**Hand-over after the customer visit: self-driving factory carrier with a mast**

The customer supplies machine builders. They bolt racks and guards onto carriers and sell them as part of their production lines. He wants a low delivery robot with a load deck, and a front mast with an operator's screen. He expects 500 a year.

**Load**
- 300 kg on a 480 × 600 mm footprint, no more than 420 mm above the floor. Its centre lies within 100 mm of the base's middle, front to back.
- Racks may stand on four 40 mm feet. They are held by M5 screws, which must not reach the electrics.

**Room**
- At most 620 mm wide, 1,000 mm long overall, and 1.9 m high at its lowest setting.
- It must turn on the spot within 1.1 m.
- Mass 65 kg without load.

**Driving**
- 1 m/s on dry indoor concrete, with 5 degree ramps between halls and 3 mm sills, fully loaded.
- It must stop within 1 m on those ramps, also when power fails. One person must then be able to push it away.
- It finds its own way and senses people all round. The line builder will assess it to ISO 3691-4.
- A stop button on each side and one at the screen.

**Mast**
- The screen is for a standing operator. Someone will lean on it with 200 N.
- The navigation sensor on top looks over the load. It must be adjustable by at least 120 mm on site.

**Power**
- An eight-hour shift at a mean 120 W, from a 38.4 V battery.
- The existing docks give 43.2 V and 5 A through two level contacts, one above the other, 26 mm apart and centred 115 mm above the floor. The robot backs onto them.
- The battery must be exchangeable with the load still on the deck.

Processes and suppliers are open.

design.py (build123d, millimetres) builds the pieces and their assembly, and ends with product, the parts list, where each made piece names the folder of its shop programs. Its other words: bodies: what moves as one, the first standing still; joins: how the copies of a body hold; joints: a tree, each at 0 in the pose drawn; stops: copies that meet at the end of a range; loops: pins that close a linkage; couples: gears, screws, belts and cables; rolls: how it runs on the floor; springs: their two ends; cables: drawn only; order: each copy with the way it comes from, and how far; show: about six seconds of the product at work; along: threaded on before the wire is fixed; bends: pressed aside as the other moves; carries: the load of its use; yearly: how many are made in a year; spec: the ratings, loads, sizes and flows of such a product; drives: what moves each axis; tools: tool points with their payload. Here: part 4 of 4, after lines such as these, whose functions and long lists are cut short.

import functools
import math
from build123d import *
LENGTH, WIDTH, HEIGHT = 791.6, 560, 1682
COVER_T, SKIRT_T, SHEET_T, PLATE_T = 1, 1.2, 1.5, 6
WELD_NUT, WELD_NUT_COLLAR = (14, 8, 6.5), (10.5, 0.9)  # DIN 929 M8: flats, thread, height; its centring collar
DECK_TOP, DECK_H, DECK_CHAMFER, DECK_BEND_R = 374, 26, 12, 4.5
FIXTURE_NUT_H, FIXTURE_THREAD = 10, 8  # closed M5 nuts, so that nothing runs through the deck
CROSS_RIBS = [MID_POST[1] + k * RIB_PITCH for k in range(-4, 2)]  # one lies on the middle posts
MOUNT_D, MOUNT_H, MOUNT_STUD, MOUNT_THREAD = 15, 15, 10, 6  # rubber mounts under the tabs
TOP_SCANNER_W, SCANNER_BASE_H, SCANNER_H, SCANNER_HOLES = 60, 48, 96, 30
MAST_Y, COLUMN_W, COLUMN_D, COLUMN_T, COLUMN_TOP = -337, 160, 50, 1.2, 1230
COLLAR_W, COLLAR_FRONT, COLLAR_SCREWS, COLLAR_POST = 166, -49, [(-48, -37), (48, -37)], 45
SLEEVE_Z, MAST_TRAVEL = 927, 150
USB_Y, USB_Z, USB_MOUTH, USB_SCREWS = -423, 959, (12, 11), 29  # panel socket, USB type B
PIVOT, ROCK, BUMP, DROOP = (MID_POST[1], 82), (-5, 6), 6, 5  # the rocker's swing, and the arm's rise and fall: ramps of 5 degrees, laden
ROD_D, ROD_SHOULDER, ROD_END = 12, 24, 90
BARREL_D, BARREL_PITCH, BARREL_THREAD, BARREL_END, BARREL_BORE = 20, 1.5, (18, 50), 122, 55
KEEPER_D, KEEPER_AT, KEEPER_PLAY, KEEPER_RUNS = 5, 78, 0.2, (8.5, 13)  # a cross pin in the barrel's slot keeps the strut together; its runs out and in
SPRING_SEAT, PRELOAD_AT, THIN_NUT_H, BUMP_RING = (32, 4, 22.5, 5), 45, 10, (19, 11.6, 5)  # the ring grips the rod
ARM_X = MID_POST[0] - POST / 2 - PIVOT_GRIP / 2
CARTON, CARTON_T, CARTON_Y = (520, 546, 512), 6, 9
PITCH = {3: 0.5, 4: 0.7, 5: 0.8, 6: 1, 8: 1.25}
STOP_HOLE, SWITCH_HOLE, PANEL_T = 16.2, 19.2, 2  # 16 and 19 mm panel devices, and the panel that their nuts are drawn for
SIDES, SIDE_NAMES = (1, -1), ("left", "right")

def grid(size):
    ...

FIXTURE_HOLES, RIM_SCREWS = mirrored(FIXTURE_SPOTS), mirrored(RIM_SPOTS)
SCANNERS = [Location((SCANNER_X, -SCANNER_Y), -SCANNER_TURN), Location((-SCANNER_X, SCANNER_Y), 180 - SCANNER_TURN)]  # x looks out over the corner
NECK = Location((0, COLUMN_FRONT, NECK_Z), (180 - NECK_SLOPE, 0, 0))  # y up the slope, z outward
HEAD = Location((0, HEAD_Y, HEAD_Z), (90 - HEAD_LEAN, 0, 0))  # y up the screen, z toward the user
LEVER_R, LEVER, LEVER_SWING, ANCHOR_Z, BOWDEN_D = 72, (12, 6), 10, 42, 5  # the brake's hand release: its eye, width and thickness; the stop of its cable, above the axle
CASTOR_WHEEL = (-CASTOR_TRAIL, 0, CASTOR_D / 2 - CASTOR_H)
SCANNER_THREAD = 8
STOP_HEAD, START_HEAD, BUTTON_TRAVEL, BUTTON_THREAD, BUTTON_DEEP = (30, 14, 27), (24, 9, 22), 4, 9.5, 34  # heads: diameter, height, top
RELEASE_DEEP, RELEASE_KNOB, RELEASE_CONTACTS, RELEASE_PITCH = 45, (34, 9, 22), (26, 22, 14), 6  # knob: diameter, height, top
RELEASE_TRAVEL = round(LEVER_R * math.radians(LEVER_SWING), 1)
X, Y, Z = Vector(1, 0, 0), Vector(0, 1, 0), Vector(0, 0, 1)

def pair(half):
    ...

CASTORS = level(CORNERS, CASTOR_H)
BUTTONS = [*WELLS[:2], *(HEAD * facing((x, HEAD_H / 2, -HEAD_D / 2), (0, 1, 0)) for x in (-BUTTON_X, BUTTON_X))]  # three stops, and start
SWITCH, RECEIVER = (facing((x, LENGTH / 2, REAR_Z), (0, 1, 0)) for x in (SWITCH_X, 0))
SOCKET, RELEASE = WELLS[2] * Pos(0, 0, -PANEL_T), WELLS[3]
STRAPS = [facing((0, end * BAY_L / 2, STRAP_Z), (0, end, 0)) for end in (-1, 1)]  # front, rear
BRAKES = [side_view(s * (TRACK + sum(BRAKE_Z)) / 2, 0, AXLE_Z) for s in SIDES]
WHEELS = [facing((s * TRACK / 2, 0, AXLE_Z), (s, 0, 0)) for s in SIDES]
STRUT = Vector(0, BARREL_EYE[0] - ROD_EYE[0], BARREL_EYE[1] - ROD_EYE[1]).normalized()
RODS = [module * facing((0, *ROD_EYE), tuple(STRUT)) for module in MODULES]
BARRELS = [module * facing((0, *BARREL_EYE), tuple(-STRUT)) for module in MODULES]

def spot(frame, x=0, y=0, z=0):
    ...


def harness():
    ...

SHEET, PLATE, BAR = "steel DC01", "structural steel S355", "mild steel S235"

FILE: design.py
WHITE, BLACK, GREY, ZINC = "#f2f2f2 paint", "#232323 paint", "#3a3c42 paint", "zinc steel"
HUB_MOTOR = "hub servo motor 5.5 inch, long stack, 36 V, 13.5 N m, 30 N m peak, 120 kg, with Hall sensors, 1024-line encoder and spring-applied brake 20 N m, 24 V 14 W, with hand release"
CASTOR = "swivel castor, top plate 100 x 85, 100 x 32 polyurethane, 150 kg"
STOP = "emergency stop button 16 mm, 30 mm head, twist release, 2 NC"
START = "push button 16 mm, 24 mm green head, momentary, 2 NO"
BRAKE_RELEASE = "panel pull control 16 mm for two Bowden cables, turn to lock, 2 NC"
POWER_SWITCH = "panel push button 19 mm, latching, flush, 48 V DC 3 A"
CHARGE_SOCKET = "GX aviation connector, 16 mm panel socket, 2 pins, 125 V, 7 A"
SCANNER = "laser scanner 905 nm, 270 degrees, 25 m, with field contact, Ethernet and supply sockets, 12 V 4 W"
TOP_SCANNER = "laser scanner 905 nm, 270 degrees, 25 m, Ethernet and supply sockets, 12 V 4 W"
CAMERA = "depth camera 79 x 63 degrees, USB, 5 V 2.5 W"
TOUCH_SCREEN = "touch screen computer 7 inch, 1024 x 600, 12 V 8 W"
BUFFER = "cylindrical polyurethane spring buffer 25 x 40, 80 Shore A, stud M6"
WHEEL_PARTS = ("Tyre", "Rotor ring", "Rotor magnets", "Inner motor cover", "Outer motor cover", "Hub cap", "Encoder ring", "Brake disc", "Inboard bearing outer ring", "Outboard bearing outer ring")
AXLE_PARTS = ("Motor axle", "Stator", "Winding", "Encoder board", "Brake body", "Brake anchor", "Inboard bearing inner ring", "Outboard bearing inner ring")
CASTOR_NAMES = ("front left", "front right", "rear left", "rear right")
PRESSED = {"left stop": "Stop button head-1", "right stop": "Stop button head-2", "head stop": "Stop button head-3", "start": "Start button head-1"}


def made(material, finish, *names, **more):
    return {name: {"folder": name.lower().replace(" ", "_"), "material": material, "finish": finish, **more} for name in names}


def standard(size, *names, **more):
    return {name: {"bought": size, **more} for name in names}


def unit(name, material, finish, grams, *threads, **more):
    return {"bought": name, "material": material, "finish": finish, "grams": grams, **({"threads": list(threads)} if threads else {}), **more}


def thread(male, d, start, end, pitch=None, at=(0, 0)):
    return {"male": male, "d": d, "pitch": pitch or PITCH[d], "from": [*at, start], "to": [*at, end]}


def button(name, label, colour, grams=(5, 6, 5)):
    """grams: body, head, contacts."""
    return {f"{name} body": unit(label, "PA6", "black plastic", grams[0], thread(True, 16, -BUTTON_THREAD, -0.5, 1)), f"{name} head": unit(label, "PA6", colour, grams[1]),
            f"{name} nut": unit(label, "PA6", "grey plastic", 1.5, thread(False, 16, -PANEL_T - 3.9, -PANEL_T, 1)), f"{name} contacts": unit(label, "PA6", "grey plastic", grams[2])}


def of(name, count=1, group=0):
    """The names of count copies of a piece: the first so many, or a later group of them."""
    return [f"{name}-{group * count + k + 1}" for k in range(count)]


def nth(k, *names):
    return [f"{name}-{k + 1}" for name in names]


def joined(how, these, those):
    return [[a, b, how] for a in these for b in those]


def listed(way):
    return [round(v, 4) for v in way]


def put(names, way=None, travel=40, **more):
    return {"put": names, **({"from": listed(way), "travel": travel} if way else {}), **more}


def group(name, steps, way=None, travel=40, **more):
    """Built aside, and then put in."""
    return [{"group": name, "steps": steps}, put([f"@{name}"], way, travel, **more)]


def normal(frame):
    return Plane(frame).z_dir


def fit_button(name, k, frame, deep=0):
    """deep: how far its body reaches beyond the thread."""
    return [put(nth(k, f"{name} body", f"{name} head"), normal(frame), 50), put(nth(k, f"{name} nut"), -normal(frame), 12 + deep), put(nth(k, f"{name} contacts"), -normal(frame), 8 + deep)]


def corner_scanner(k):
    """Built in its bracket on the bench, and lowered through the upper plate."""
    steps = [put(nth(k, "Scanner bracket")), put(nth(k, "Scanner base", "Scanner hood"), path=[[0, 0, 6], listed(Plane(SCANNERS[k]).x_dir * 70)]), put(of("Scanner screw", 4, k), -Z, 15)]
    return [*group(f"{('front', 'rear')[k]} scanner", steps, Z, 140), put(of("Bracket screw", 2, k), Z, 15)]


def fit_castors(*which):
    return [put([name for k in which for name in nth(k, "Castor plate", "Castor fork", "Castor wheel")], -Z, 90), put([bolt for k in which for bolt in of("Castor bolt", 4, k)], -Z, 110)]


def bogie(k):
    """Rocker, arm and strut are each built on the bench; three pins join them to the frame. The strut is pinned with the wheel hanging, and needs no compressor."""
    out, name = X * SIDES[k], SIDE_NAMES[k]
    rocker = [put(nth(k, "Rocker seat")), put(of("Castor nut", 4, 2 + k), Z, 15), put(of("Rocker cheek", 2, k), Z), put(nth(k, "Rocker tube", "Rocker nose"), Z),
              put(nth(k, "Buffer stud", "Buffer"), Z), put(nth(2 + k, "Buffer stud", "Buffer"), -Z, 15), *fit_castors(2 + k)]
    arm = [put(nth(k, "Axle block")), put(of("Arm web", 2, k), Y), put(of("Arm cheek", 2, k), Z), put(nth(k, "Arm hub"), X, 50),
           *(put([bush], X * s, 15) for bush, s in zip(of("Bush", 2, k), SIDES)),
           put(nth(k, *AXLE_PARTS, *WHEEL_PARTS, "Brake lever"), out, 50), put(nth(k, "Axle cap"), -Z, 20), put(of("Axle screw", 2, k), -Z, 30)]
    strut = [put(nth(k, "Strut rod")), put(nth(k, "Spring seat"), STRUT, 70), put(nth(k, "Bump ring"), STRUT, 70), put(nth(k, "Strut barrel"), STRUT, 50), put(nth(k, "Keeper pin"), X, 25),
             put(nth(k, "Spring"), STRUT, 160), put(nth(k, "Preload nut"), STRUT, 60), put(nth(k, "Lock nut"), STRUT, 50)]
    return [*(put([bush], -X * s, 15) for bush, s in zip(of("Lug bush", 2, k), SIDES)),
            *group(f"{name} arm", arm, path=[[0, 0, 100], [0, -50, 0], [SIDES[k] * 200, 0, 0]]), *group(f"{name} rocker", rocker, Y, 280), put(nth(k, "Pivot pin"), out, 115), put(nth(k, "Pivot clip"), Z, 20),
            *group(f"{name} strut", strut, Z, 50), put(of("Strut pin", 4)[k::2], -out, 40), put(of("Strut clip", 4)[k::2], Z, 20)]


def assembly_order():
    walls = [[put(nth(k, "Bay wall")), put(of("Frame nut", 2, 3 + k), -Z, 10), put(nth(k, "Strap nut"), Y, 10), put(nth(2 + k, "Strap nut"), -Y, 10)] for k in range(2)]
    frame = [put(["Floor plate-1"]), put(of("Frame nut", 6), -Z, 10), put(of("Pivot lug", 4), Z), *(step for k, wall in enumerate(walls) for step in group(f"wall {k + 1}", wall, Z)),
             put(of("Castor seat", 2), Z), put(of("Castor nut", 8), Z, 15), put([*of("Front post", 2), *of("Mid post", 2)], Z), put([*of("Side rail", 2), "Post pad-1"], Y), put(of("Rear post", 2), Y),
             put(of("Post shoe", 2), -Z), put(of("Strut lug", 4), Z), put([*of("Corner cap", 4), *of("Mid cap", 2)], Z), put(of("Cap dowel", 2), Z, 15)]
    straps = [[put(nth(k, "Battery strap")), put(nth(k, "Battery pad"), -normal(at))] for k, at in enumerate(STRAPS)]
    shelf = [put(["Shelf-1"]), put([*of("Standoff", 12), *of("Shelf nut", 6), *of("Battery guide", 2, 1)], -Z, 15), put(["Power board-1", "Control board-1", "Computer-1", "Gyroscope-1"], Z), put([*of("Board screw", 12), *of("Shelf screw", 6)], Z, 50)]
    contacts = [put(of("Dock contact", 2)), put(of("Contact screw", 2, 2), Y, 20), put(of("Terminal nut", 2), -Y, 15), put(of("Terminal nut", 2, 1), -Y, 15)]
    dock = [*contacts, put(["Dock block-1"], -Y, 25), put(of("Contact screw", 4), Y, 20), put(of("Contact nut", 4), -Y, 10)]
    hatch = [put(["Hatch-1"]), *group("dock", dock, -Y), put(of("Dock screw", 4), Y, 20), put(of("Dock nut", 4), -Y, 10)]
    shell = [put(["Skirt-1"]), put(["Well tube-1", "Door frame-1", *of("Skirt tab", 2)], -X), put(["Well tube-2", *of("Skirt tab", 2, 1)], X), put(["Well floor-1"], -X), put(["Well floor-2"], X),
             put(["Camera frame-1", "Front lip-1"], Y), put([*of("Well tube", 2, 1), "Rear lip-1", *of("Hatch nut", 4)], -Y), put(of("Well floor", 2, 1), -Y), put(["Ledge-1"], Z), put(["Front slot cover-1", "Rear slot cover-1"], Z), put(["Soffit-1"], Z), put(of("Rim standoff", 10), -Z, 25),
             put(of("Skirt mount", 4), -Z, 15), *(put(of("Mount nut", 2, k), path=[[0, 0, 12], [-s * 150, 0, 0]]) for k, s in enumerate(SIDES)), put(of("Door magnet", 4), X, 10), put([*of("Front light", 2), *of("Rear light", 2)], Z),
             put(["Depth camera-1", *of("Camera lens", 3)], Y), put(of("Camera screw", 2), Y, 25), *fit_button("Brake release", 0, RELEASE, RELEASE_DEEP - BUTTON_THREAD),
             put(["Dock receiver-1", "Power switch-1", "Power switch button-1"], Y, 45), put(["Power switch nut-1", "Charge socket-1"], -Y), put(["Charge socket nut-1"], Y, 15),
             put(of("Side sonar", 2), -X, 70), put(of("Side sonar", 2, 1), X, 70), *fit_button("Stop button", 0, BUTTONS[0]), *fit_button("Stop button", 1, BUTTONS[1])]
    deck = [put(["Deck-1"]), put(of("Fixture nut", len(FIXTURE_HOLES)), -Z), put(of("Cross rib", len(CROSS_RIBS)), -Z, 70), put(of("Long rib", 2), -Z, 70), *(put([half], -Z, 70) for half in of("Deck band", 2)), put(of("Deck socket", 8), -Z, 70)]
    head = [put(["Head rim-1"]), put(["Head face-1"], normal(HEAD)), put(of("Head pillar", 4), -normal(HEAD), 60), *fit_button("Stop button", 2, BUTTONS[2]), *fit_button("Start button", 0, BUTTONS[3]),
            put(["Screen glass-1", "Screen module-1"], normal(HEAD))]
    sleeve = [put(["Sleeve-1"]), put(["Sleeve back-1"], Y), put(["Sleeve cap-1"], Z), put(["Clamp pad-1", *of("Guide pad", 5)], -Z, 170), put(of("Top spacer", 4), Z),
              *group("top scanner", [put(["Top plate-1"]), put(["Top scanner base-1", "Top scanner hood-1"], Z), put(of("Scanner screw", 4, 2), -Z, 15)], Z), put(of("Top screw", 4), Z, 25)]
    neck = [put(["Neck-1"]), put(["Camera plate-1"], -normal(NECK), 120), put(["Neck back-1"], Y, 60), put(["Head back-1"], normal(HEAD), 60)]
    mast = [put(["Column-1"]), put(["Bulkhead-1"], Y, 60), put(["Column back-1"], Y), put(["Mast foot-1"], -Z), *group("neck", neck, -Y),
            put(["Foot grommet-1"], -Z), put(["Neck grommet-1"], path=[[0, -15, 0], [0, -45, 45], [0, 0, 60], [0, -120, 58]]), put(["Mast sonar-1"], -Y, 25),
            put(["Service socket-1"], path=[[-25, 0, 0], [0, 0, 40], [0, -120, 58]]), put(of("Socket screw", 2), X, 15),
            put(["Depth camera-2", *of("Camera lens", 3, 1)], normal(NECK)), put(of("Camera screw", 2, 1), normal(NECK), 15), put(["Camera window-1"], normal(NECK)),
            *group("head", head, normal(HEAD), 70), put(of("Head screw", 4), -normal(HEAD), 15),
            put(["Nut bar-1"], Z, 340), *group("sleeve", sleeve, Z, 320), put(of("Clamp screw", 3), -X, 20)]
    return [*frame,
            put(["Cable tie-1"], -X, 12), put(of("Cable tie", 6)[1:], X, 12), *fit_castors(0, 1), *bogie(0), *bogie(1),
            put([*of("Battery rail", 2), *of("Battery guide", 2)], Y, 600), *group("front strap", straps[0], -Y), put(of("Strap screw", 2), -Y, 15),
            *group("shelf", shelf, path=[[0, 0, 20], [0, 520, 0]]), put(["Motor driver-1", "Contactor-1", "Precharge fuse-1", "Speaker-1", "Brake resistor-1"], Z, 270), put([*of("Bay screw", 4), *of("Floor screw", 6), *of("Small floor screw", 6)], Z, 15),
            put(["Main fuse-1", "Antenna-1"], X), put(of("Post screw", 2), X, 15), put(["Antenna-2"], -X),
            *group("shell", shell, Z, 280), put(of("Skirt screw", 4), -Z, 15),
            *group("upper plate", [put(["Upper plate-1"]), put(["Mast seat-1", "Scanner seat-1", *of("Deck nut", 4)], -Z), put(of("Mast rib", 2), -Z), put(of("Mast dowel", 2), Z, 20)], Z),
            put([*of("Front post screw", 2), *of("Rear post screw", 2), *of("Rim screw", 10)], Z, 20), *corner_scanner(0), *corner_scanner(1),
            # The mast goes on and is plugged in while the bay is open; the deck's notch then slides round it from behind
            *group("mast", mast, Z, 70), put(of("Mast screw", 4), Z, 75), put(of("Collar post", 2), Z, 65), put(["Collar-1"], -Y, 90), put(of("Collar screw", 2), Z, 10),
            *group("deck", deck, path=[[0, 0, 20], [0, 140, 0], [0, 0, 60]]), put(of("Deck screw", 8), Z, 75),
            # The battery goes in last, through the rear, and comes out the same way: six screws and two plugs
            put(["Battery-1"], Y, 600), *group("rear strap", straps[1], Y, 240), put(of("Strap screw", 2, 1), Y, 15), *group("hatch", hatch, Y), put(of("Hatch screw", 4), Y, 15),
            put(["Door-1"], X), put(["Carton-1"], Z)]


def hinge(name, on, moves, at, axis, **more):
    return {"name": name, "type": "hinge", "on": on, "moves": moves, "at": list(at), "axis": list(axis), **more}


def slide(name, on, moves, at, axis, travel, **more):
    return {**hinge(name, on, moves, at, axis, range=travel, **more), "type": "slide"}


def castors(swivel, turn=None):
    """A move of all four castors."""
    return {f"{name} {part}": value for name in CASTOR_NAMES for part, value in (("swivel", swivel), ("castor wheel", turn)) if value is not None}


def bogies(rocker, arm):
    return {f"{side} {joint}": value for side in SIDE_NAMES for joint, value in (("rocker", rocker), ("suspension", arm))}


product = {
    "name": "Factory delivery robot with mast, 300 kg",
    "yearly": 500,
    "pieces": {
        **made(PLATE, GREY, "Floor plate", "Castor seat", "Corner cap", "Mid cap", "Post pad", "Post shoe", "Pivot lug", "Strut lug"),
        **made(BAR, GREY, "Front post", "Rear post", "Mid post", "Side rail"),
        **made(SHEET, GREY, "Bay wall"),
        **made("steel HC260LA", BLACK, "Deck"),
        **made(SHEET, BLACK, "Deck band", "Cross rib", "Long rib", "Scanner bracket"),
        **made(PLATE, BLACK, "Upper plate", "Mast seat", "Scanner seat", "Mast rib"),
        **made(BAR, BLACK, "Deck socket"),
        **made(SHEET, WHITE, "Skirt", "Ledge", "Front slot cover", "Rear slot cover", "Soffit", "Well floor", "Skirt tab", "Front lip", "Rear lip", "Door frame", "Door", "Hatch", "Collar", "Column", "Column back", "Bulkhead",
               "Neck", "Neck back", "Head back", "Head rim", "Head face", "Sleeve", "Sleeve back", "Top plate"),
        **made(PLATE, WHITE, "Camera frame", "Camera plate", "Mast foot", "Sleeve cap"),
        **made(BAR, WHITE, "Well tube", "Head pillar"),
        **made(PLATE, ZINC, "Rocker cheek", "Rocker seat", "Rocker nose", "Arm cheek", "Arm web", "Axle cap", "Nut bar"),
        **made(BAR, ZINC, "Arm hub", "Axle block", "Rocker tube"),
        **made(SHEET, ZINC, "Battery strap"),
        **made("aluminium 5052-H32", "plain aluminium", "Shelf"),
        **made("steel C45", ZINC, "Pivot pin", "Strut pin"),
        **made("stainless steel 303", "stainless steel", "Strut rod"),
        **made("free-cutting steel 11SMnPb30", ZINC, "Spring seat"),
        **made("free-cutting steel 11SMnPb30", ZINC, "Strut barrel", threads=[thread(True, BARREL_D, *BARREL_THREAD, BARREL_PITCH)]),
        **made("spring steel", ZINC, "Spring"),
        **made("acetal (POM)", "black plastic", "Dock block"),
        **made("ABS", "white plastic", "Clamp pad", "Guide pad", "Battery rail", "Battery guide"),
        **made("acrylic", "#1c1c20 plastic", "Camera window"),
        **made("foam", "black foam", "Battery pad"),
        **made("copper", "nickel", "Dock contact"),
        **made("FR4", "green", "Power board", "Control board"),

        "Tyre": unit(HUB_MOTOR, "rubber", "black rubber", 300),
        "Rotor ring": unit(HUB_MOTOR, "steel", "blackened steel", 665),
        "Rotor magnets": unit(HUB_MOTOR, "neodymium", "nickel", 310),
        "Inner motor cover": unit(HUB_MOTOR, "aluminium", BLACK, 145),
        "Outer motor cover": unit(HUB_MOTOR, "aluminium", BLACK, 150),
        "Hub cap": unit(HUB_MOTOR, "aluminium", "plain aluminium", 10),
        "Encoder ring": unit(HUB_MOTOR, "ferrite", "black plastic", 7),
        "Inboard bearing outer ring": unit(HUB_MOTOR, "steel", "steel", 48),
        "Inboard bearing inner ring": unit(HUB_MOTOR, "steel", "steel", 21),
        "Outboard bearing outer ring": unit(HUB_MOTOR, "steel", "steel", 21),
        "Outboard bearing inner ring": unit(HUB_MOTOR, "steel", "steel", 9),
        "Motor axle": unit(HUB_MOTOR, "steel", "steel", 240),
        "Stator": unit(HUB_MOTOR, "electrical steel", "steel", 1600),
        "Winding": unit(HUB_MOTOR, "copper", "copper", 625),
        "Encoder board": unit(HUB_MOTOR, "FR4", "green plastic", 9),
        "Brake body": unit(HUB_MOTOR, "steel", "blackened steel", 1000),
        "Brake disc": unit(HUB_MOTOR, "steel", "steel", 105),
        "Brake lever": unit(HUB_MOTOR, "steel", ZINC, 9),
        "Brake anchor": unit(HUB_MOTOR, "steel", ZINC, 18),
        "Castor plate": unit(CASTOR, ZINC, ZINC, 295),
        "Castor fork": unit(CASTOR, ZINC, ZINC, 304),
        "Castor wheel": unit(CASTOR, "rubber", "black rubber", 198),
        "Buffer": unit(BUFFER, "rubber", "black rubber", 21),
        "Bump ring": unit("polyurethane bump ring for a 12 rod, 19 x 5, 90 Shore A", "rubber", "black rubber", 1),
        "Buffer stud": unit(BUFFER, "steel", ZINC, 9, thread(True, 6, 0, 0.5 - PLATE_T)),
        **dict.fromkeys(("Bush", "Lug bush"), unit("flanged composite bush 12 x 14 x 9, flange 20", "mild steel strip with sintered bronze and PTFE lining", "tin-plated steel", 4)),
        "Battery": unit("lithium iron phosphate battery pack 38.4 V 32 Ah, slide-in case with handle and keyed power socket, protection board and thermistor, charge gauge on CAN", "ABS", "#24497a plastic", 10900),
        "Main fuse": unit("two-way fuse holder with common input, blade fuses 30 A and 7.5 A, 58 V", "PA6", "black plastic", 45),
        "Precharge fuse": unit("screw-down fuse holder with blade fuse 3 A, 58 V", "PA6", "black plastic", 12),
        "Contactor": unit("DC contactor 48 V 50 A, coil 12 V 3 W", "PA6", "black plastic", 190),
        "Motor driver": unit("two-channel hub servo driver 24 to 48 V, 2 x 15 A, 30 A peak, CAN, with enable input and two 24 V brake outputs", "aluminium", "black anodised aluminium", 420),
        "Brake resistor": unit("aluminium-housed wirewound resistor 5 ohm 50 W", "aluminium", "plain aluminium", 30),
        "Computer": unit("fanless navigation computer with Ethernet switch and WLAN, 12 V 20 W", "aluminium", "plain aluminium", 750),
        "Gyroscope": unit("single-axis gyroscope module, 5 V 0.2 W", "aluminium", "black anodised aluminium", 20),
        "Speaker": unit("boxed speaker 8 ohm 3 W", "ABS", "black plastic", 35),
        "Antenna": unit("adhesive WLAN antenna 2.4 and 5 GHz", "ABS", "#c8c8c8 plastic", 12),
        "Scanner base": unit(SCANNER, "aluminium", BLACK, 140, *(thread(False, 4, 0, SCANNER_THREAD, at=at) for at in grid((SCANNER_HOLES,) * 2))),
        "Scanner hood": unit(SCANNER, "PC", "black plastic", 40),
        "Top scanner base": unit(TOP_SCANNER, "aluminium", "#8d8f92 paint", 140, *(thread(False, 4, 0, SCANNER_THREAD, at=at) for at in grid((SCANNER_HOLES,) * 2))),
        "Top scanner hood": unit(TOP_SCANNER, "PC", "black plastic", 40),
        "Depth camera": unit(CAMERA, "aluminium", "black plastic", 90),
        "Camera lens": unit(CAMERA, "glass", "#2c4a5e plastic", 0.3),
        "Screen glass": unit(TOUCH_SCREEN, "glass", "#101012 plastic", 80),
        "Screen module": unit(TOUCH_SCREEN, "steel", ZINC, 260),
        "Mast sonar": unit("snap-in ultrasonic sensor 19 mm, 5 V 0.1 W", "ABS", "#3c3c3e plastic", 8),
        "Side sonar": unit("snap-in ultrasonic sensor 19 mm, wide rim, 5 V 0.1 W", "ABS", "#d4d4d6 plastic", 8),
        "Dock receiver": unit("snap-in infrared receiver 19 mm, 5 V 0.1 W", "PC", "black plastic", 6),
        "Service socket": unit("panel-mount USB type B socket with lead, two M3 inserts", "PVC", "black plastic", 9, *(thread(False, 3, 0, -6, at=at) for at in pair(USB_SCREWS / 2))),
        "Front light": unit("flexible LED light bar 8 x 20.5, ice blue, 255 long, 12 V 2.5 W", "PVC", "#8fdcff plastic", 45),
        "Rear light": unit("flexible LED light bar 8 x 20.5, ice blue, 205 long, 12 V 2 W", "PVC", "#8fdcff plastic", 36),
        **button("Stop button", STOP, "red plastic"),
        **button("Start button", START, "green plastic"),
        **button("Brake release", BRAKE_RELEASE, "black plastic", (12, 14, 8)),
        "Power switch": unit(POWER_SWITCH, "stainless steel 304", "stainless steel", 21.6, thread(True, 19, 0, -16, 1)),
        "Power switch button": unit(POWER_SWITCH, "stainless steel 304", "stainless steel", 3.6),
        "Power switch nut": unit(POWER_SWITCH, "nickel brass", "nickel", 4.2, thread(False, 19, -PANEL_T, -PANEL_T - 3, 1)),
        "Charge socket": unit(CHARGE_SOCKET, "zinc alloy, nickel plated", "nickel", 12, thread(True, 16, 0, 11.5, 1)),
        "Charge socket nut": unit(CHARGE_SOCKET, "brass, nickel plated", "nickel", 1.4, thread(False, 16, PANEL_T, PANEL_T + 2, 1)),
        "Neck grommet": unit("oval rubber grommet for a 76 x 30 slot in 1.2 mm sheet", "rubber", "black rubber", 5),
        "Foot grommet": unit("split rubber cable entry grommet for eight cables, for an 88 x 34 slot in 6 mm plate", "rubber", "black rubber", 30),
        "Cable tie": unit("push-mount cable tie for a 4.8 hole", "PA6", "black plastic", 1),
        "Skirt mount": unit("rubber-metal mount 15 x 15, stud M4 x 10 and tapped M4, type B", "rubber", "black rubber", 6, thread(True, 4, MOUNT_H, MOUNT_H + MOUNT_STUD), thread(False, 4, 0, MOUNT_THREAD)),
        "Collar post": unit("male-female hexagon standoff M3 x 45 + 6, 5.5 across flats, brass", "brass", "brass", 10, thread(True, 3, -0.75, -6), thread(False, 3, COLLAR_POST, COLLAR_POST - 6)),
        "Top spacer": unit("aluminium round spacer M3 x 5, plain, outside 6", "aluminium", "plain aluminium", 0.3),
        "Carton": unit("corrugated carton 520 x 546 x 512", "card", "#cbb47c paint", 1500, prop=True),

        "Castor nut": unit("hexagon weld nut M8, DIN 929", BAR, GREY, 6, thread(False, 8, -WELD_NUT_COLLAR[1], WELD_NUT[2])),
        "Fixture nut": unit("blind self-clinching nut M5, closed end, for a 6.4 hole", BAR, BLACK, 3.5, thread(False, 5, SHEET_T - 0.1, -FIXTURE_THREAD)),
        **standard("ISO4762 M8x16", "Castor bolt"),
        **standard("ISO2338 6x14", "Mast dowel"),
        **standard("ISO2338 6x8", "Cap dowel"),
        **standard("ISO2338 5x18", "Keeper pin"),
        **standard("ISO7380 M6x20", "Axle screw"),
        **standard("ISO7380 M6x14", "Front post screw", "Mast screw"),
        **standard("ISO7380 M6x8", "Rear post screw"),
        **standard("ISO4762 M6x12", "Deck screw"),
        **standard("ISO7380 M5x10", "Clamp screw", finish=ZINC),
        **standard("ISO7380 M4x16", "Dock screw", finish=ZINC),
        **standard("ISO7380 M4x8", "Strap screw", "Skirt screw", "Floor screw", "Post screw", "Bracket screw", "Scanner screw", "Head screw"),
        **standard("ISO7380 M4x8", "Hatch screw", finish=ZINC),
        **standard("ISO7380 M4x6", "Bay screw"),
        **standard("ISO7380 M3x10", "Top screw", finish=ZINC),
        **standard("ISO7380 M3x8", "Shelf screw"),
        **standard("ISO7380 M3x6", "Board screw", "Rim screw", "Camera screw", "Small floor screw"),
        **standard("ISO7380 M3x6", "Collar screw", "Socket screw", finish=ZINC),
        **standard("ISO10642 M3x16", "Contact screw"),
        **standard("ISO10511 M3", "Contact nut"),
        **standard("ISO4032 M3", "Terminal nut"),  # two on each terminal, drawn tight in turn; the ring lug between them is left out
        **standard("ISO10511 M4", "Dock nut", "Mount nut"),
        **standard("ISO4035 M20x1.5", "Preload nut", "Lock nut"),
        **standard("DIN6799 9", "Pivot clip"),
        **standard("DIN6799 6", "Strut clip"),
        **standard("STANDOFF M3x8", "Standoff"),
        **standard("STANDOFF M3x22", "Rim standoff"),
        **standard("CLINCH M3", "Shelf nut"),
        **standard("CLINCH M4", "Frame nut", "Strap nut", "Hatch nut"),
        **standard("CLINCH M6", "Deck nut"),
        **standard("MAGNET 10x2", "Door magnet"),
    },
    "bodies": {
        "frame": ["Floor plate-1"],
        **{f"{side} rocker": [*nth(k, "Rocker seat", "Rocker tube", "Rocker nose", "Buffer", "Buffer stud", "Pivot pin", "Pivot clip"), *nth(2 + k, "Buffer", "Buffer stud", "Castor plate"),
                              *of("Rocker cheek", 2, k), *of("Castor nut", 4, 2 + k), *of("Castor bolt", 4, 2 + k)] for k, side in enumerate(SIDE_NAMES)},
        **{f"{side} arm": [*nth(k, "Axle block", "Arm hub", "Axle cap", "Strut pin", "Strut clip", *AXLE_PARTS), *of("Arm cheek", 2, k), *of("Arm web", 2, k), *of("Axle screw", 2, k), *of("Bush", 2, k)]
           for k, side in enumerate(SIDE_NAMES)},
        **{f"{side} wheel": nth(k, *WHEEL_PARTS) for k, side in enumerate(SIDE_NAMES)},
        **{f"{side} brake lever": nth(k, "Brake lever") for k, side in enumerate(SIDE_NAMES)},
        **{f"{side} barrel": nth(k, "Strut barrel", "Preload nut", "Lock nut", "Spring") for k, side in enumerate(SIDE_NAMES)},
        **{f"{side} rod": nth(k, "Strut rod", "Spring seat", "Bump ring", "Keeper pin") for k, side in enumerate(SIDE_NAMES)},
        **{f"{name} fork": nth(k, "Castor fork") for k, name in enumerate(CASTOR_NAMES)},
        **{f"{name} castor wheel": nth(k, "Castor wheel") for k, name in enumerate(CASTOR_NAMES)},
        "sleeve": ["Sleeve-1", "Sleeve back-1", "Sleeve cap-1", "Top plate-1", "Top scanner base-1", "Top scanner hood-1", *of("Scanner screw", 4, 2), *of("Top spacer", 4), *of("Top screw", 4),
                   "Clamp pad-1", *of("Guide pad", 5), "Nut bar-1", *of("Clamp screw", 3)],
        **{name: [copy] for name, copy in PRESSED.items()},
        "power switch": ["Power switch button-1"],
        "brake release": ["Brake release head-1"],
    },
    "joins": [
        # Welded in jigs: MIG fillets on frame, bogies and deck; TIG on the white sheet, in stitches, or closed and ground flush where it shows
        *joined("weld", [*of("Bay wall", 2), *of("Castor seat", 2), *of("Mid post", 2), *of("Pivot lug", 4)], ["Floor plate-1"]),
        *(j for k in range(2) for j in joined("weld", nth(k, "Front post"), nth(k, "Castor seat", "Corner cap")) + joined("weld", of("Strut lug", 2, k), nth(k, "Post shoe"))),
        *(j for k in range(2) for j in joined("weld", [*nth(k, "Side rail", "Post shoe"), *nth(2 + k, "Corner cap")], nth(k, "Rear post"))),
        *(j for k, outer in enumerate(("Pivot lug-1", "Pivot lug-4")) for j in joined("weld", [*nth(k, "Mid cap", "Side rail"), outer], nth(k, "Mid post"))),
        ["Post pad-1", "Mid post-1", "weld"],
        *(j for k, seat in enumerate([*of("Castor seat", 2), *of("Rocker seat", 2)]) for j in joined("weld", of("Castor nut", 4, k), [seat])),
        *joined("weld", ["Mast seat-1", "Scanner seat-1"], ["Upper plate-1"]), *joined("weld", of("Mast rib", 2), ["Mast seat-1", "Upper plate-1"]),
        *joined("weld", [*of("Deck band", 2), *of("Cross rib", len(CROSS_RIBS)), *of("Long rib", 2), *of("Deck socket", 8)], ["Deck-1"]),
        *joined("weld", of("Cross rib", len(CROSS_RIBS)), of("Long rib", 2)), *joined("weld", of("Cross rib", len(CROSS_RIBS)), of("Deck band", 2)),
        *(j for k in range(2) for j in joined("weld", of("Arm cheek", 2, k), [*nth(k, "Axle block", "Arm hub"), *of("Arm web", 2, k)])),
        *(j for k in range(2) for j in joined("weld", of("Arm web", 2, k), nth(k, "Axle block"))),
        *(j for k in range(2) for j in joined("weld", of("Rocker cheek", 2, k), nth(k, "Rocker seat", "Rocker tube", "Rocker nose"))),
        *joined("weld", ["Ledge-1", "Front lip-1", "Rear lip-1", "Door frame-1", "Camera frame-1", *of("Well tube", 4), *of("Skirt tab", 4)], ["Skirt-1"]),
        *([*nth(k, "Well floor", "Well tube"), "weld"] for k in range(4)),
        *joined("weld", ["Front slot cover-1", "Rear slot cover-1"], ["Ledge-1", "Soffit-1"]),
        *joined("weld", ["Column back-1", "Bulkhead-1", "Mast foot-1", "Neck-1"], ["Column-1"]), ["Column back-1", "Mast foot-1", "weld"],
        *joined("weld", ["Neck back-1", "Camera plate-1", "Head back-1"], ["Neck-1"]),
        *joined("weld", ["Head rim-1", *of("Head pillar", 4)], ["Head face-1"]),
        *joined("weld", ["Sleeve back-1", "Sleeve cap-1"], ["Sleeve-1"]),
        *([bush, f"Arm hub-{k + 1}", "press"] for k in range(2) for bush in of("Bush", 2, k)),
        *([*nth(k, "Lug bush", "Pivot lug"), "press"] for k in range(4)), *([*nth(k, "Keeper pin", "Strut rod"), "press"] for k in range(2)),
        *joined("press", of("Mast dowel", 2), ["Mast seat-1"]), *joined("press", of("Fixture nut", len(FIXTURE_HOLES)), ["Deck-1"]),
        *joined("press", [*of("Standoff", 12), *of("Shelf nut", 6)], ["Shelf-1"]), *joined("press", of("Rim standoff", 10), ["Soffit-1"]),
        *joined("press", of("Frame nut", 6), ["Floor plate-1"]), *(j for k in range(2) for j in joined("press", [*of("Frame nut", 2, 3 + k), *of("Strap nut", 4)[k::2]], nth(k, "Bay wall"))),
        *joined("press", of("Hatch nut", 4), ["Skirt-1"]), *([*nth(k, "Cap dowel", "Mid cap"), "press"] for k in range(2)),
        *joined("press", of("Deck nut", 4), ["Upper plate-1"]),
        *joined("glue", [*of("Front light", 2), *of("Rear light", 2)], ["Soffit-1"]),
        *joined("glue", of("Door magnet", 4), ["Door frame-1"]), *joined("magnet", ["Door-1"], of("Door magnet", 4)),
        *joined("glue", of("Battery rail", 2), ["Floor plate-1"]), *joined("glue", of("Battery guide", 2, 1), ["Shelf-1"]),
        *([*nth(k, *two), "glue"] for k in range(2) for two in (("Battery guide", "Bay wall"), ("Battery pad", "Battery strap"))),
        *([f"Antenna-{k + 1}", f"Mid post-{k + 1}", "glue"] for k in range(2)),
        *joined("glue", ["Clamp pad-1", *of("Guide pad", 5)[2:]], ["Sleeve-1"]), *joined("glue", of("Guide pad", 2), ["Sleeve back-1"]),
        ["Camera window-1", "Neck-1", "glue"], ["Screen glass-1", "Head face-1", "glue"],
        *joined("snap", ["Mast sonar-1", "Neck grommet-1"], ["Column-1"]), ["Foot grommet-1", "Mast foot-1", "snap"], *joined("snap", of("Side sonar", 2), ["Front slot cover-1"]),
        *joined("snap", of("Side sonar", 2, 1), ["Rear slot cover-1"]),
        ["Dock receiver-1", "Skirt-1", "snap"], ["Cable tie-1", "Bay wall-2", "snap"], *joined("snap", of("Cable tie", 6)[1:], ["Bay wall-1"]),
        ["Carton-1", "Deck-1", "rests"],
        # Every screw that has no locknut or second nut, save the mast's three clamp screws and those of hatch and rear strap, is set with medium threadlocker; it is not listed as a join
    ],
    "joints": [
        *(hinge(f"{side} rocker", "frame", f"{side} rocker", (s * ARM_X, *PIVOT), (1, 0, 0), range=list(ROCK)) for s, side in zip(SIDES, SIDE_NAMES)),
        *(hinge(f"{side} suspension", "frame", f"{side} arm", (s * ARM_X, *PIVOT), (1, 0, 0), range=[-BUMP, DROOP]) for s, side in zip(SIDES, SIDE_NAMES)),
        *(hinge(f"{side} wheel", f"{side} arm", f"{side} wheel", spot(at), (1, 0, 0)) for at, side in zip(WHEELS, SIDE_NAMES)),
        *(hinge(f"{side} strut eye", "frame", f"{side} barrel", spot(at), (1, 0, 0), range=[-BUMP, DROOP]) for at, side in zip(BARRELS, SIDE_NAMES)),
        *(slide(f"{side} strut", f"{side} barrel", f"{side} rod", spot(at, z=BARREL_END), STRUT, [-KEEPER_RUNS[0], 10.3]) for at, side in zip(BARRELS, SIDE_NAMES)),
        *(hinge(f"{name} swivel", on, f"{name} fork", spot(at), (0, 0, 1)) for at, name, on in zip(CASTORS, CASTOR_NAMES, ("frame", "frame", "left rocker", "right rocker"))),
        *(hinge(f"{name} castor wheel", f"{name} fork", f"{name} castor wheel", spot(at, *CASTOR_WHEEL), (0, 1, 0)) for at, name in zip(CASTORS, CASTOR_NAMES)),
        slide("mast", "frame", "sleeve", (0, MAST_Y, SLEEVE_Z), (0, 0, 1), [0, MAST_TRAVEL], holds_by=["Nut bar-1", "Column-1"]),
        *(slide(name, "frame", name, spot(at), -normal(at), [0, BUTTON_TRAVEL]) for at, name in zip(BUTTONS, PRESSED)),
        slide("power switch", "frame", "power switch", spot(SWITCH), -normal(SWITCH), [0, 2.5]),
        slide("brake release", "frame", "brake release", spot(RELEASE), normal(RELEASE), [0, RELEASE_TRAVEL]),
        *(hinge(f"{side} brake lever", f"{side} arm", f"{side} brake lever", spot(at), (-1, 0, 0), range=[0, LEVER_SWING]) for at, side in zip(BRAKES, SIDE_NAMES)),
    ],
    "couples": [{"follows": f"{side} brake lever", "drive": "brake release", "ratio": LEVER_SWING / RELEASE_TRAVEL, "cable": True} for side in SIDE_NAMES],
    "bends": [pair for k in range(2) for pair in (nth(k, "Buffer", "Post shoe"), *([*nth(2 + k, "Buffer"), under] for under in (*of("Arm cheek", 2, k), of("Arm web", 2, k)[1])))],
    "stops": [
        *({"joint": f"{side} {joint}", "at": at, "between": between} for k, side in enumerate(SIDE_NAMES) for joint, at, between in (
            ("rocker", ROCK[0], [of("Rocker cheek", 2, k)[0], "Floor plate-1"]), ("rocker", ROCK[1], [of("Rocker cheek", 2, k)[k], *nth(k, "Post shoe")]),
            ("suspension", -BUMP, nth(k, "Bump ring", "Strut barrel")), ("suspension", DROOP, nth(k, "Keeper pin", "Strut barrel")))),
        {"joint": "mast", "at": 0, "between": ["Nut bar-1", "Bulkhead-1"]},
        {"joint": "mast", "at": MAST_TRAVEL, "between": ["Clamp screw-3", "Column-1"]},
    ],
    "loops": [{"between": [f"{side} rod", f"{side} arm"], "at": spot(at), "axis": [1, 0, 0]} for at, side in zip(RODS, SIDE_NAMES)],
    "springs": [{"copy": f"Spring-{k + 1}", "from": [f"{side} rod", spot(RODS[k], z=ROD_SHOULDER + SPRING_SEAT[1])], "to": [f"{side} barrel", spot(BARRELS[k], z=PRELOAD_AT)]} for k, side in enumerate(SIDE_NAMES)],
    "rolls": {"along": [0, -1, 0], "wheels": [[f"{side} wheel", f"Tyre-{k + 1}"] for k, side in enumerate(SIDE_NAMES)]},
    "drives": [{"joint": f"{side} wheel", "by": nth(k, "Stator", "Rotor magnets"), "rated": 13.5, "peak": 30, "speed": 820, "brake": True} for k, side in enumerate(SIDE_NAMES)],
    "tools": [{"on": "Deck-1", "at": [0, CARTON_Y, DECK_TOP], "payload_kg": 300}],
    "carries": [{"on": ["Deck-1"], "newtons": 2940}],
    # Supply rails
    # 38.4 V pack (43.2 V when full) by its plug to two fuses behind the side door; with both pulled, all is dead. 30 A: through the contactor to the driver on 6 mm2, 2 x 9 A at peak torque from rest, 2 x 20 A for a moment at full speed. 7.5 A: to the power board on 1.3 mm2.
    # On the power board each kind of lead has a plug of its own family, so that none fits a socket of another voltage or duty.
    # Precharge: a relay and 22 ohm on the power board fill the driver's bus, by a lead with its own 3 A fuse at the contactor; this closes only once the bus reads within 3 V of the pack.
    # 43.2 V 5 A charge: dock contacts or socket, each through a fuse and a blocking diode on the power board, which reports either to the control board. A live socket holds the contactor off.
    # The pack's management board reports charge, current and temperature by CAN.
    # The driver's chopper puts what the motors return when they brake into the 5 ohm resistor, so that the bus stays under 48 V with a full pack or an open contactor.
    # 12 V 5 A, first converter, on by the power switch, 2.7 A drawn: front scanner; computer, and through it two cameras (USB), speaker and antennas. The scanners' data go by Ethernet.
    # 12 V 5 A, second converter, 2.5 A drawn: screen with its service socket, top and rear scanners, the stop circuit with the coils of contactor and relay, and by the link cable the control board and four lights.
    # 5 V 0.5 A and 3.3 V on the control board: microcontroller, five sonars, dock receiver, gyroscope, start button, CAN to the driver and the pack, serial line to the computer.
    # Each hub motor has one cable from its channel of the driver: three phases, Hall sensors, encoder, and the brake's coil on that channel's 24 V 1 A brake output.
    # The stop circuit has two channels, each through one contact of the three stop buttons and of the brake release. One feeds the coils of contactor and relay.
    # The other runs on through the field contacts of both corner scanners to the driver's enable input; the computer only chooses their fields, by speed and for docking.
    # Either channel drops the brake outputs, as any loss of power does: the springs then give 2 x 20 N m, 1.8 times what holds 376 kg on 5 degrees, and stop it from 1 m/s in 0.33 m, or 0.75 m downhill.
    # After a button or the release the control board waits for start, and refuses it if the bus has stayed up (a welded contactor).
    # The release needs no power: its knob lifts both brakes by Bowden cables, and opens both channels as long as it is out.
    "cables": harness(),
    "order": assembly_order(),
    "show": [
        {"move": {"mast": MAST_TRAVEL}, "seconds": 1},
        {"light": True, "move": {"start": BUTTON_TRAVEL}, "seconds": 0.3},
        {"move": {"start": 0, "roll": 90, **castors(-90, 100)}, "seconds": 0.7},
        {"move": {"roll": 900, **castors(None, 1030)}, "seconds": 1.6},
        {"move": bogies(0, -3), "seconds": 0.3},
        {"move": bogies(3, 0), "seconds": 0.3},
        {"move": bogies(0, 0), "seconds": 0.3},
        {"move": {"roll": 810, **castors(90, 1130)}, "seconds": 0.6},
        {"move": {"roll": 0, **castors(None, 2060)}, "seconds": 1.4},
    ],
    # LENGTH is that of the base; the head stands out beyond it
    "spec": {"size": [None, WIDTH, HEIGHT], "grams": 65000, "volts": 38.4, "watts": 120, "run_hours": 8},
}
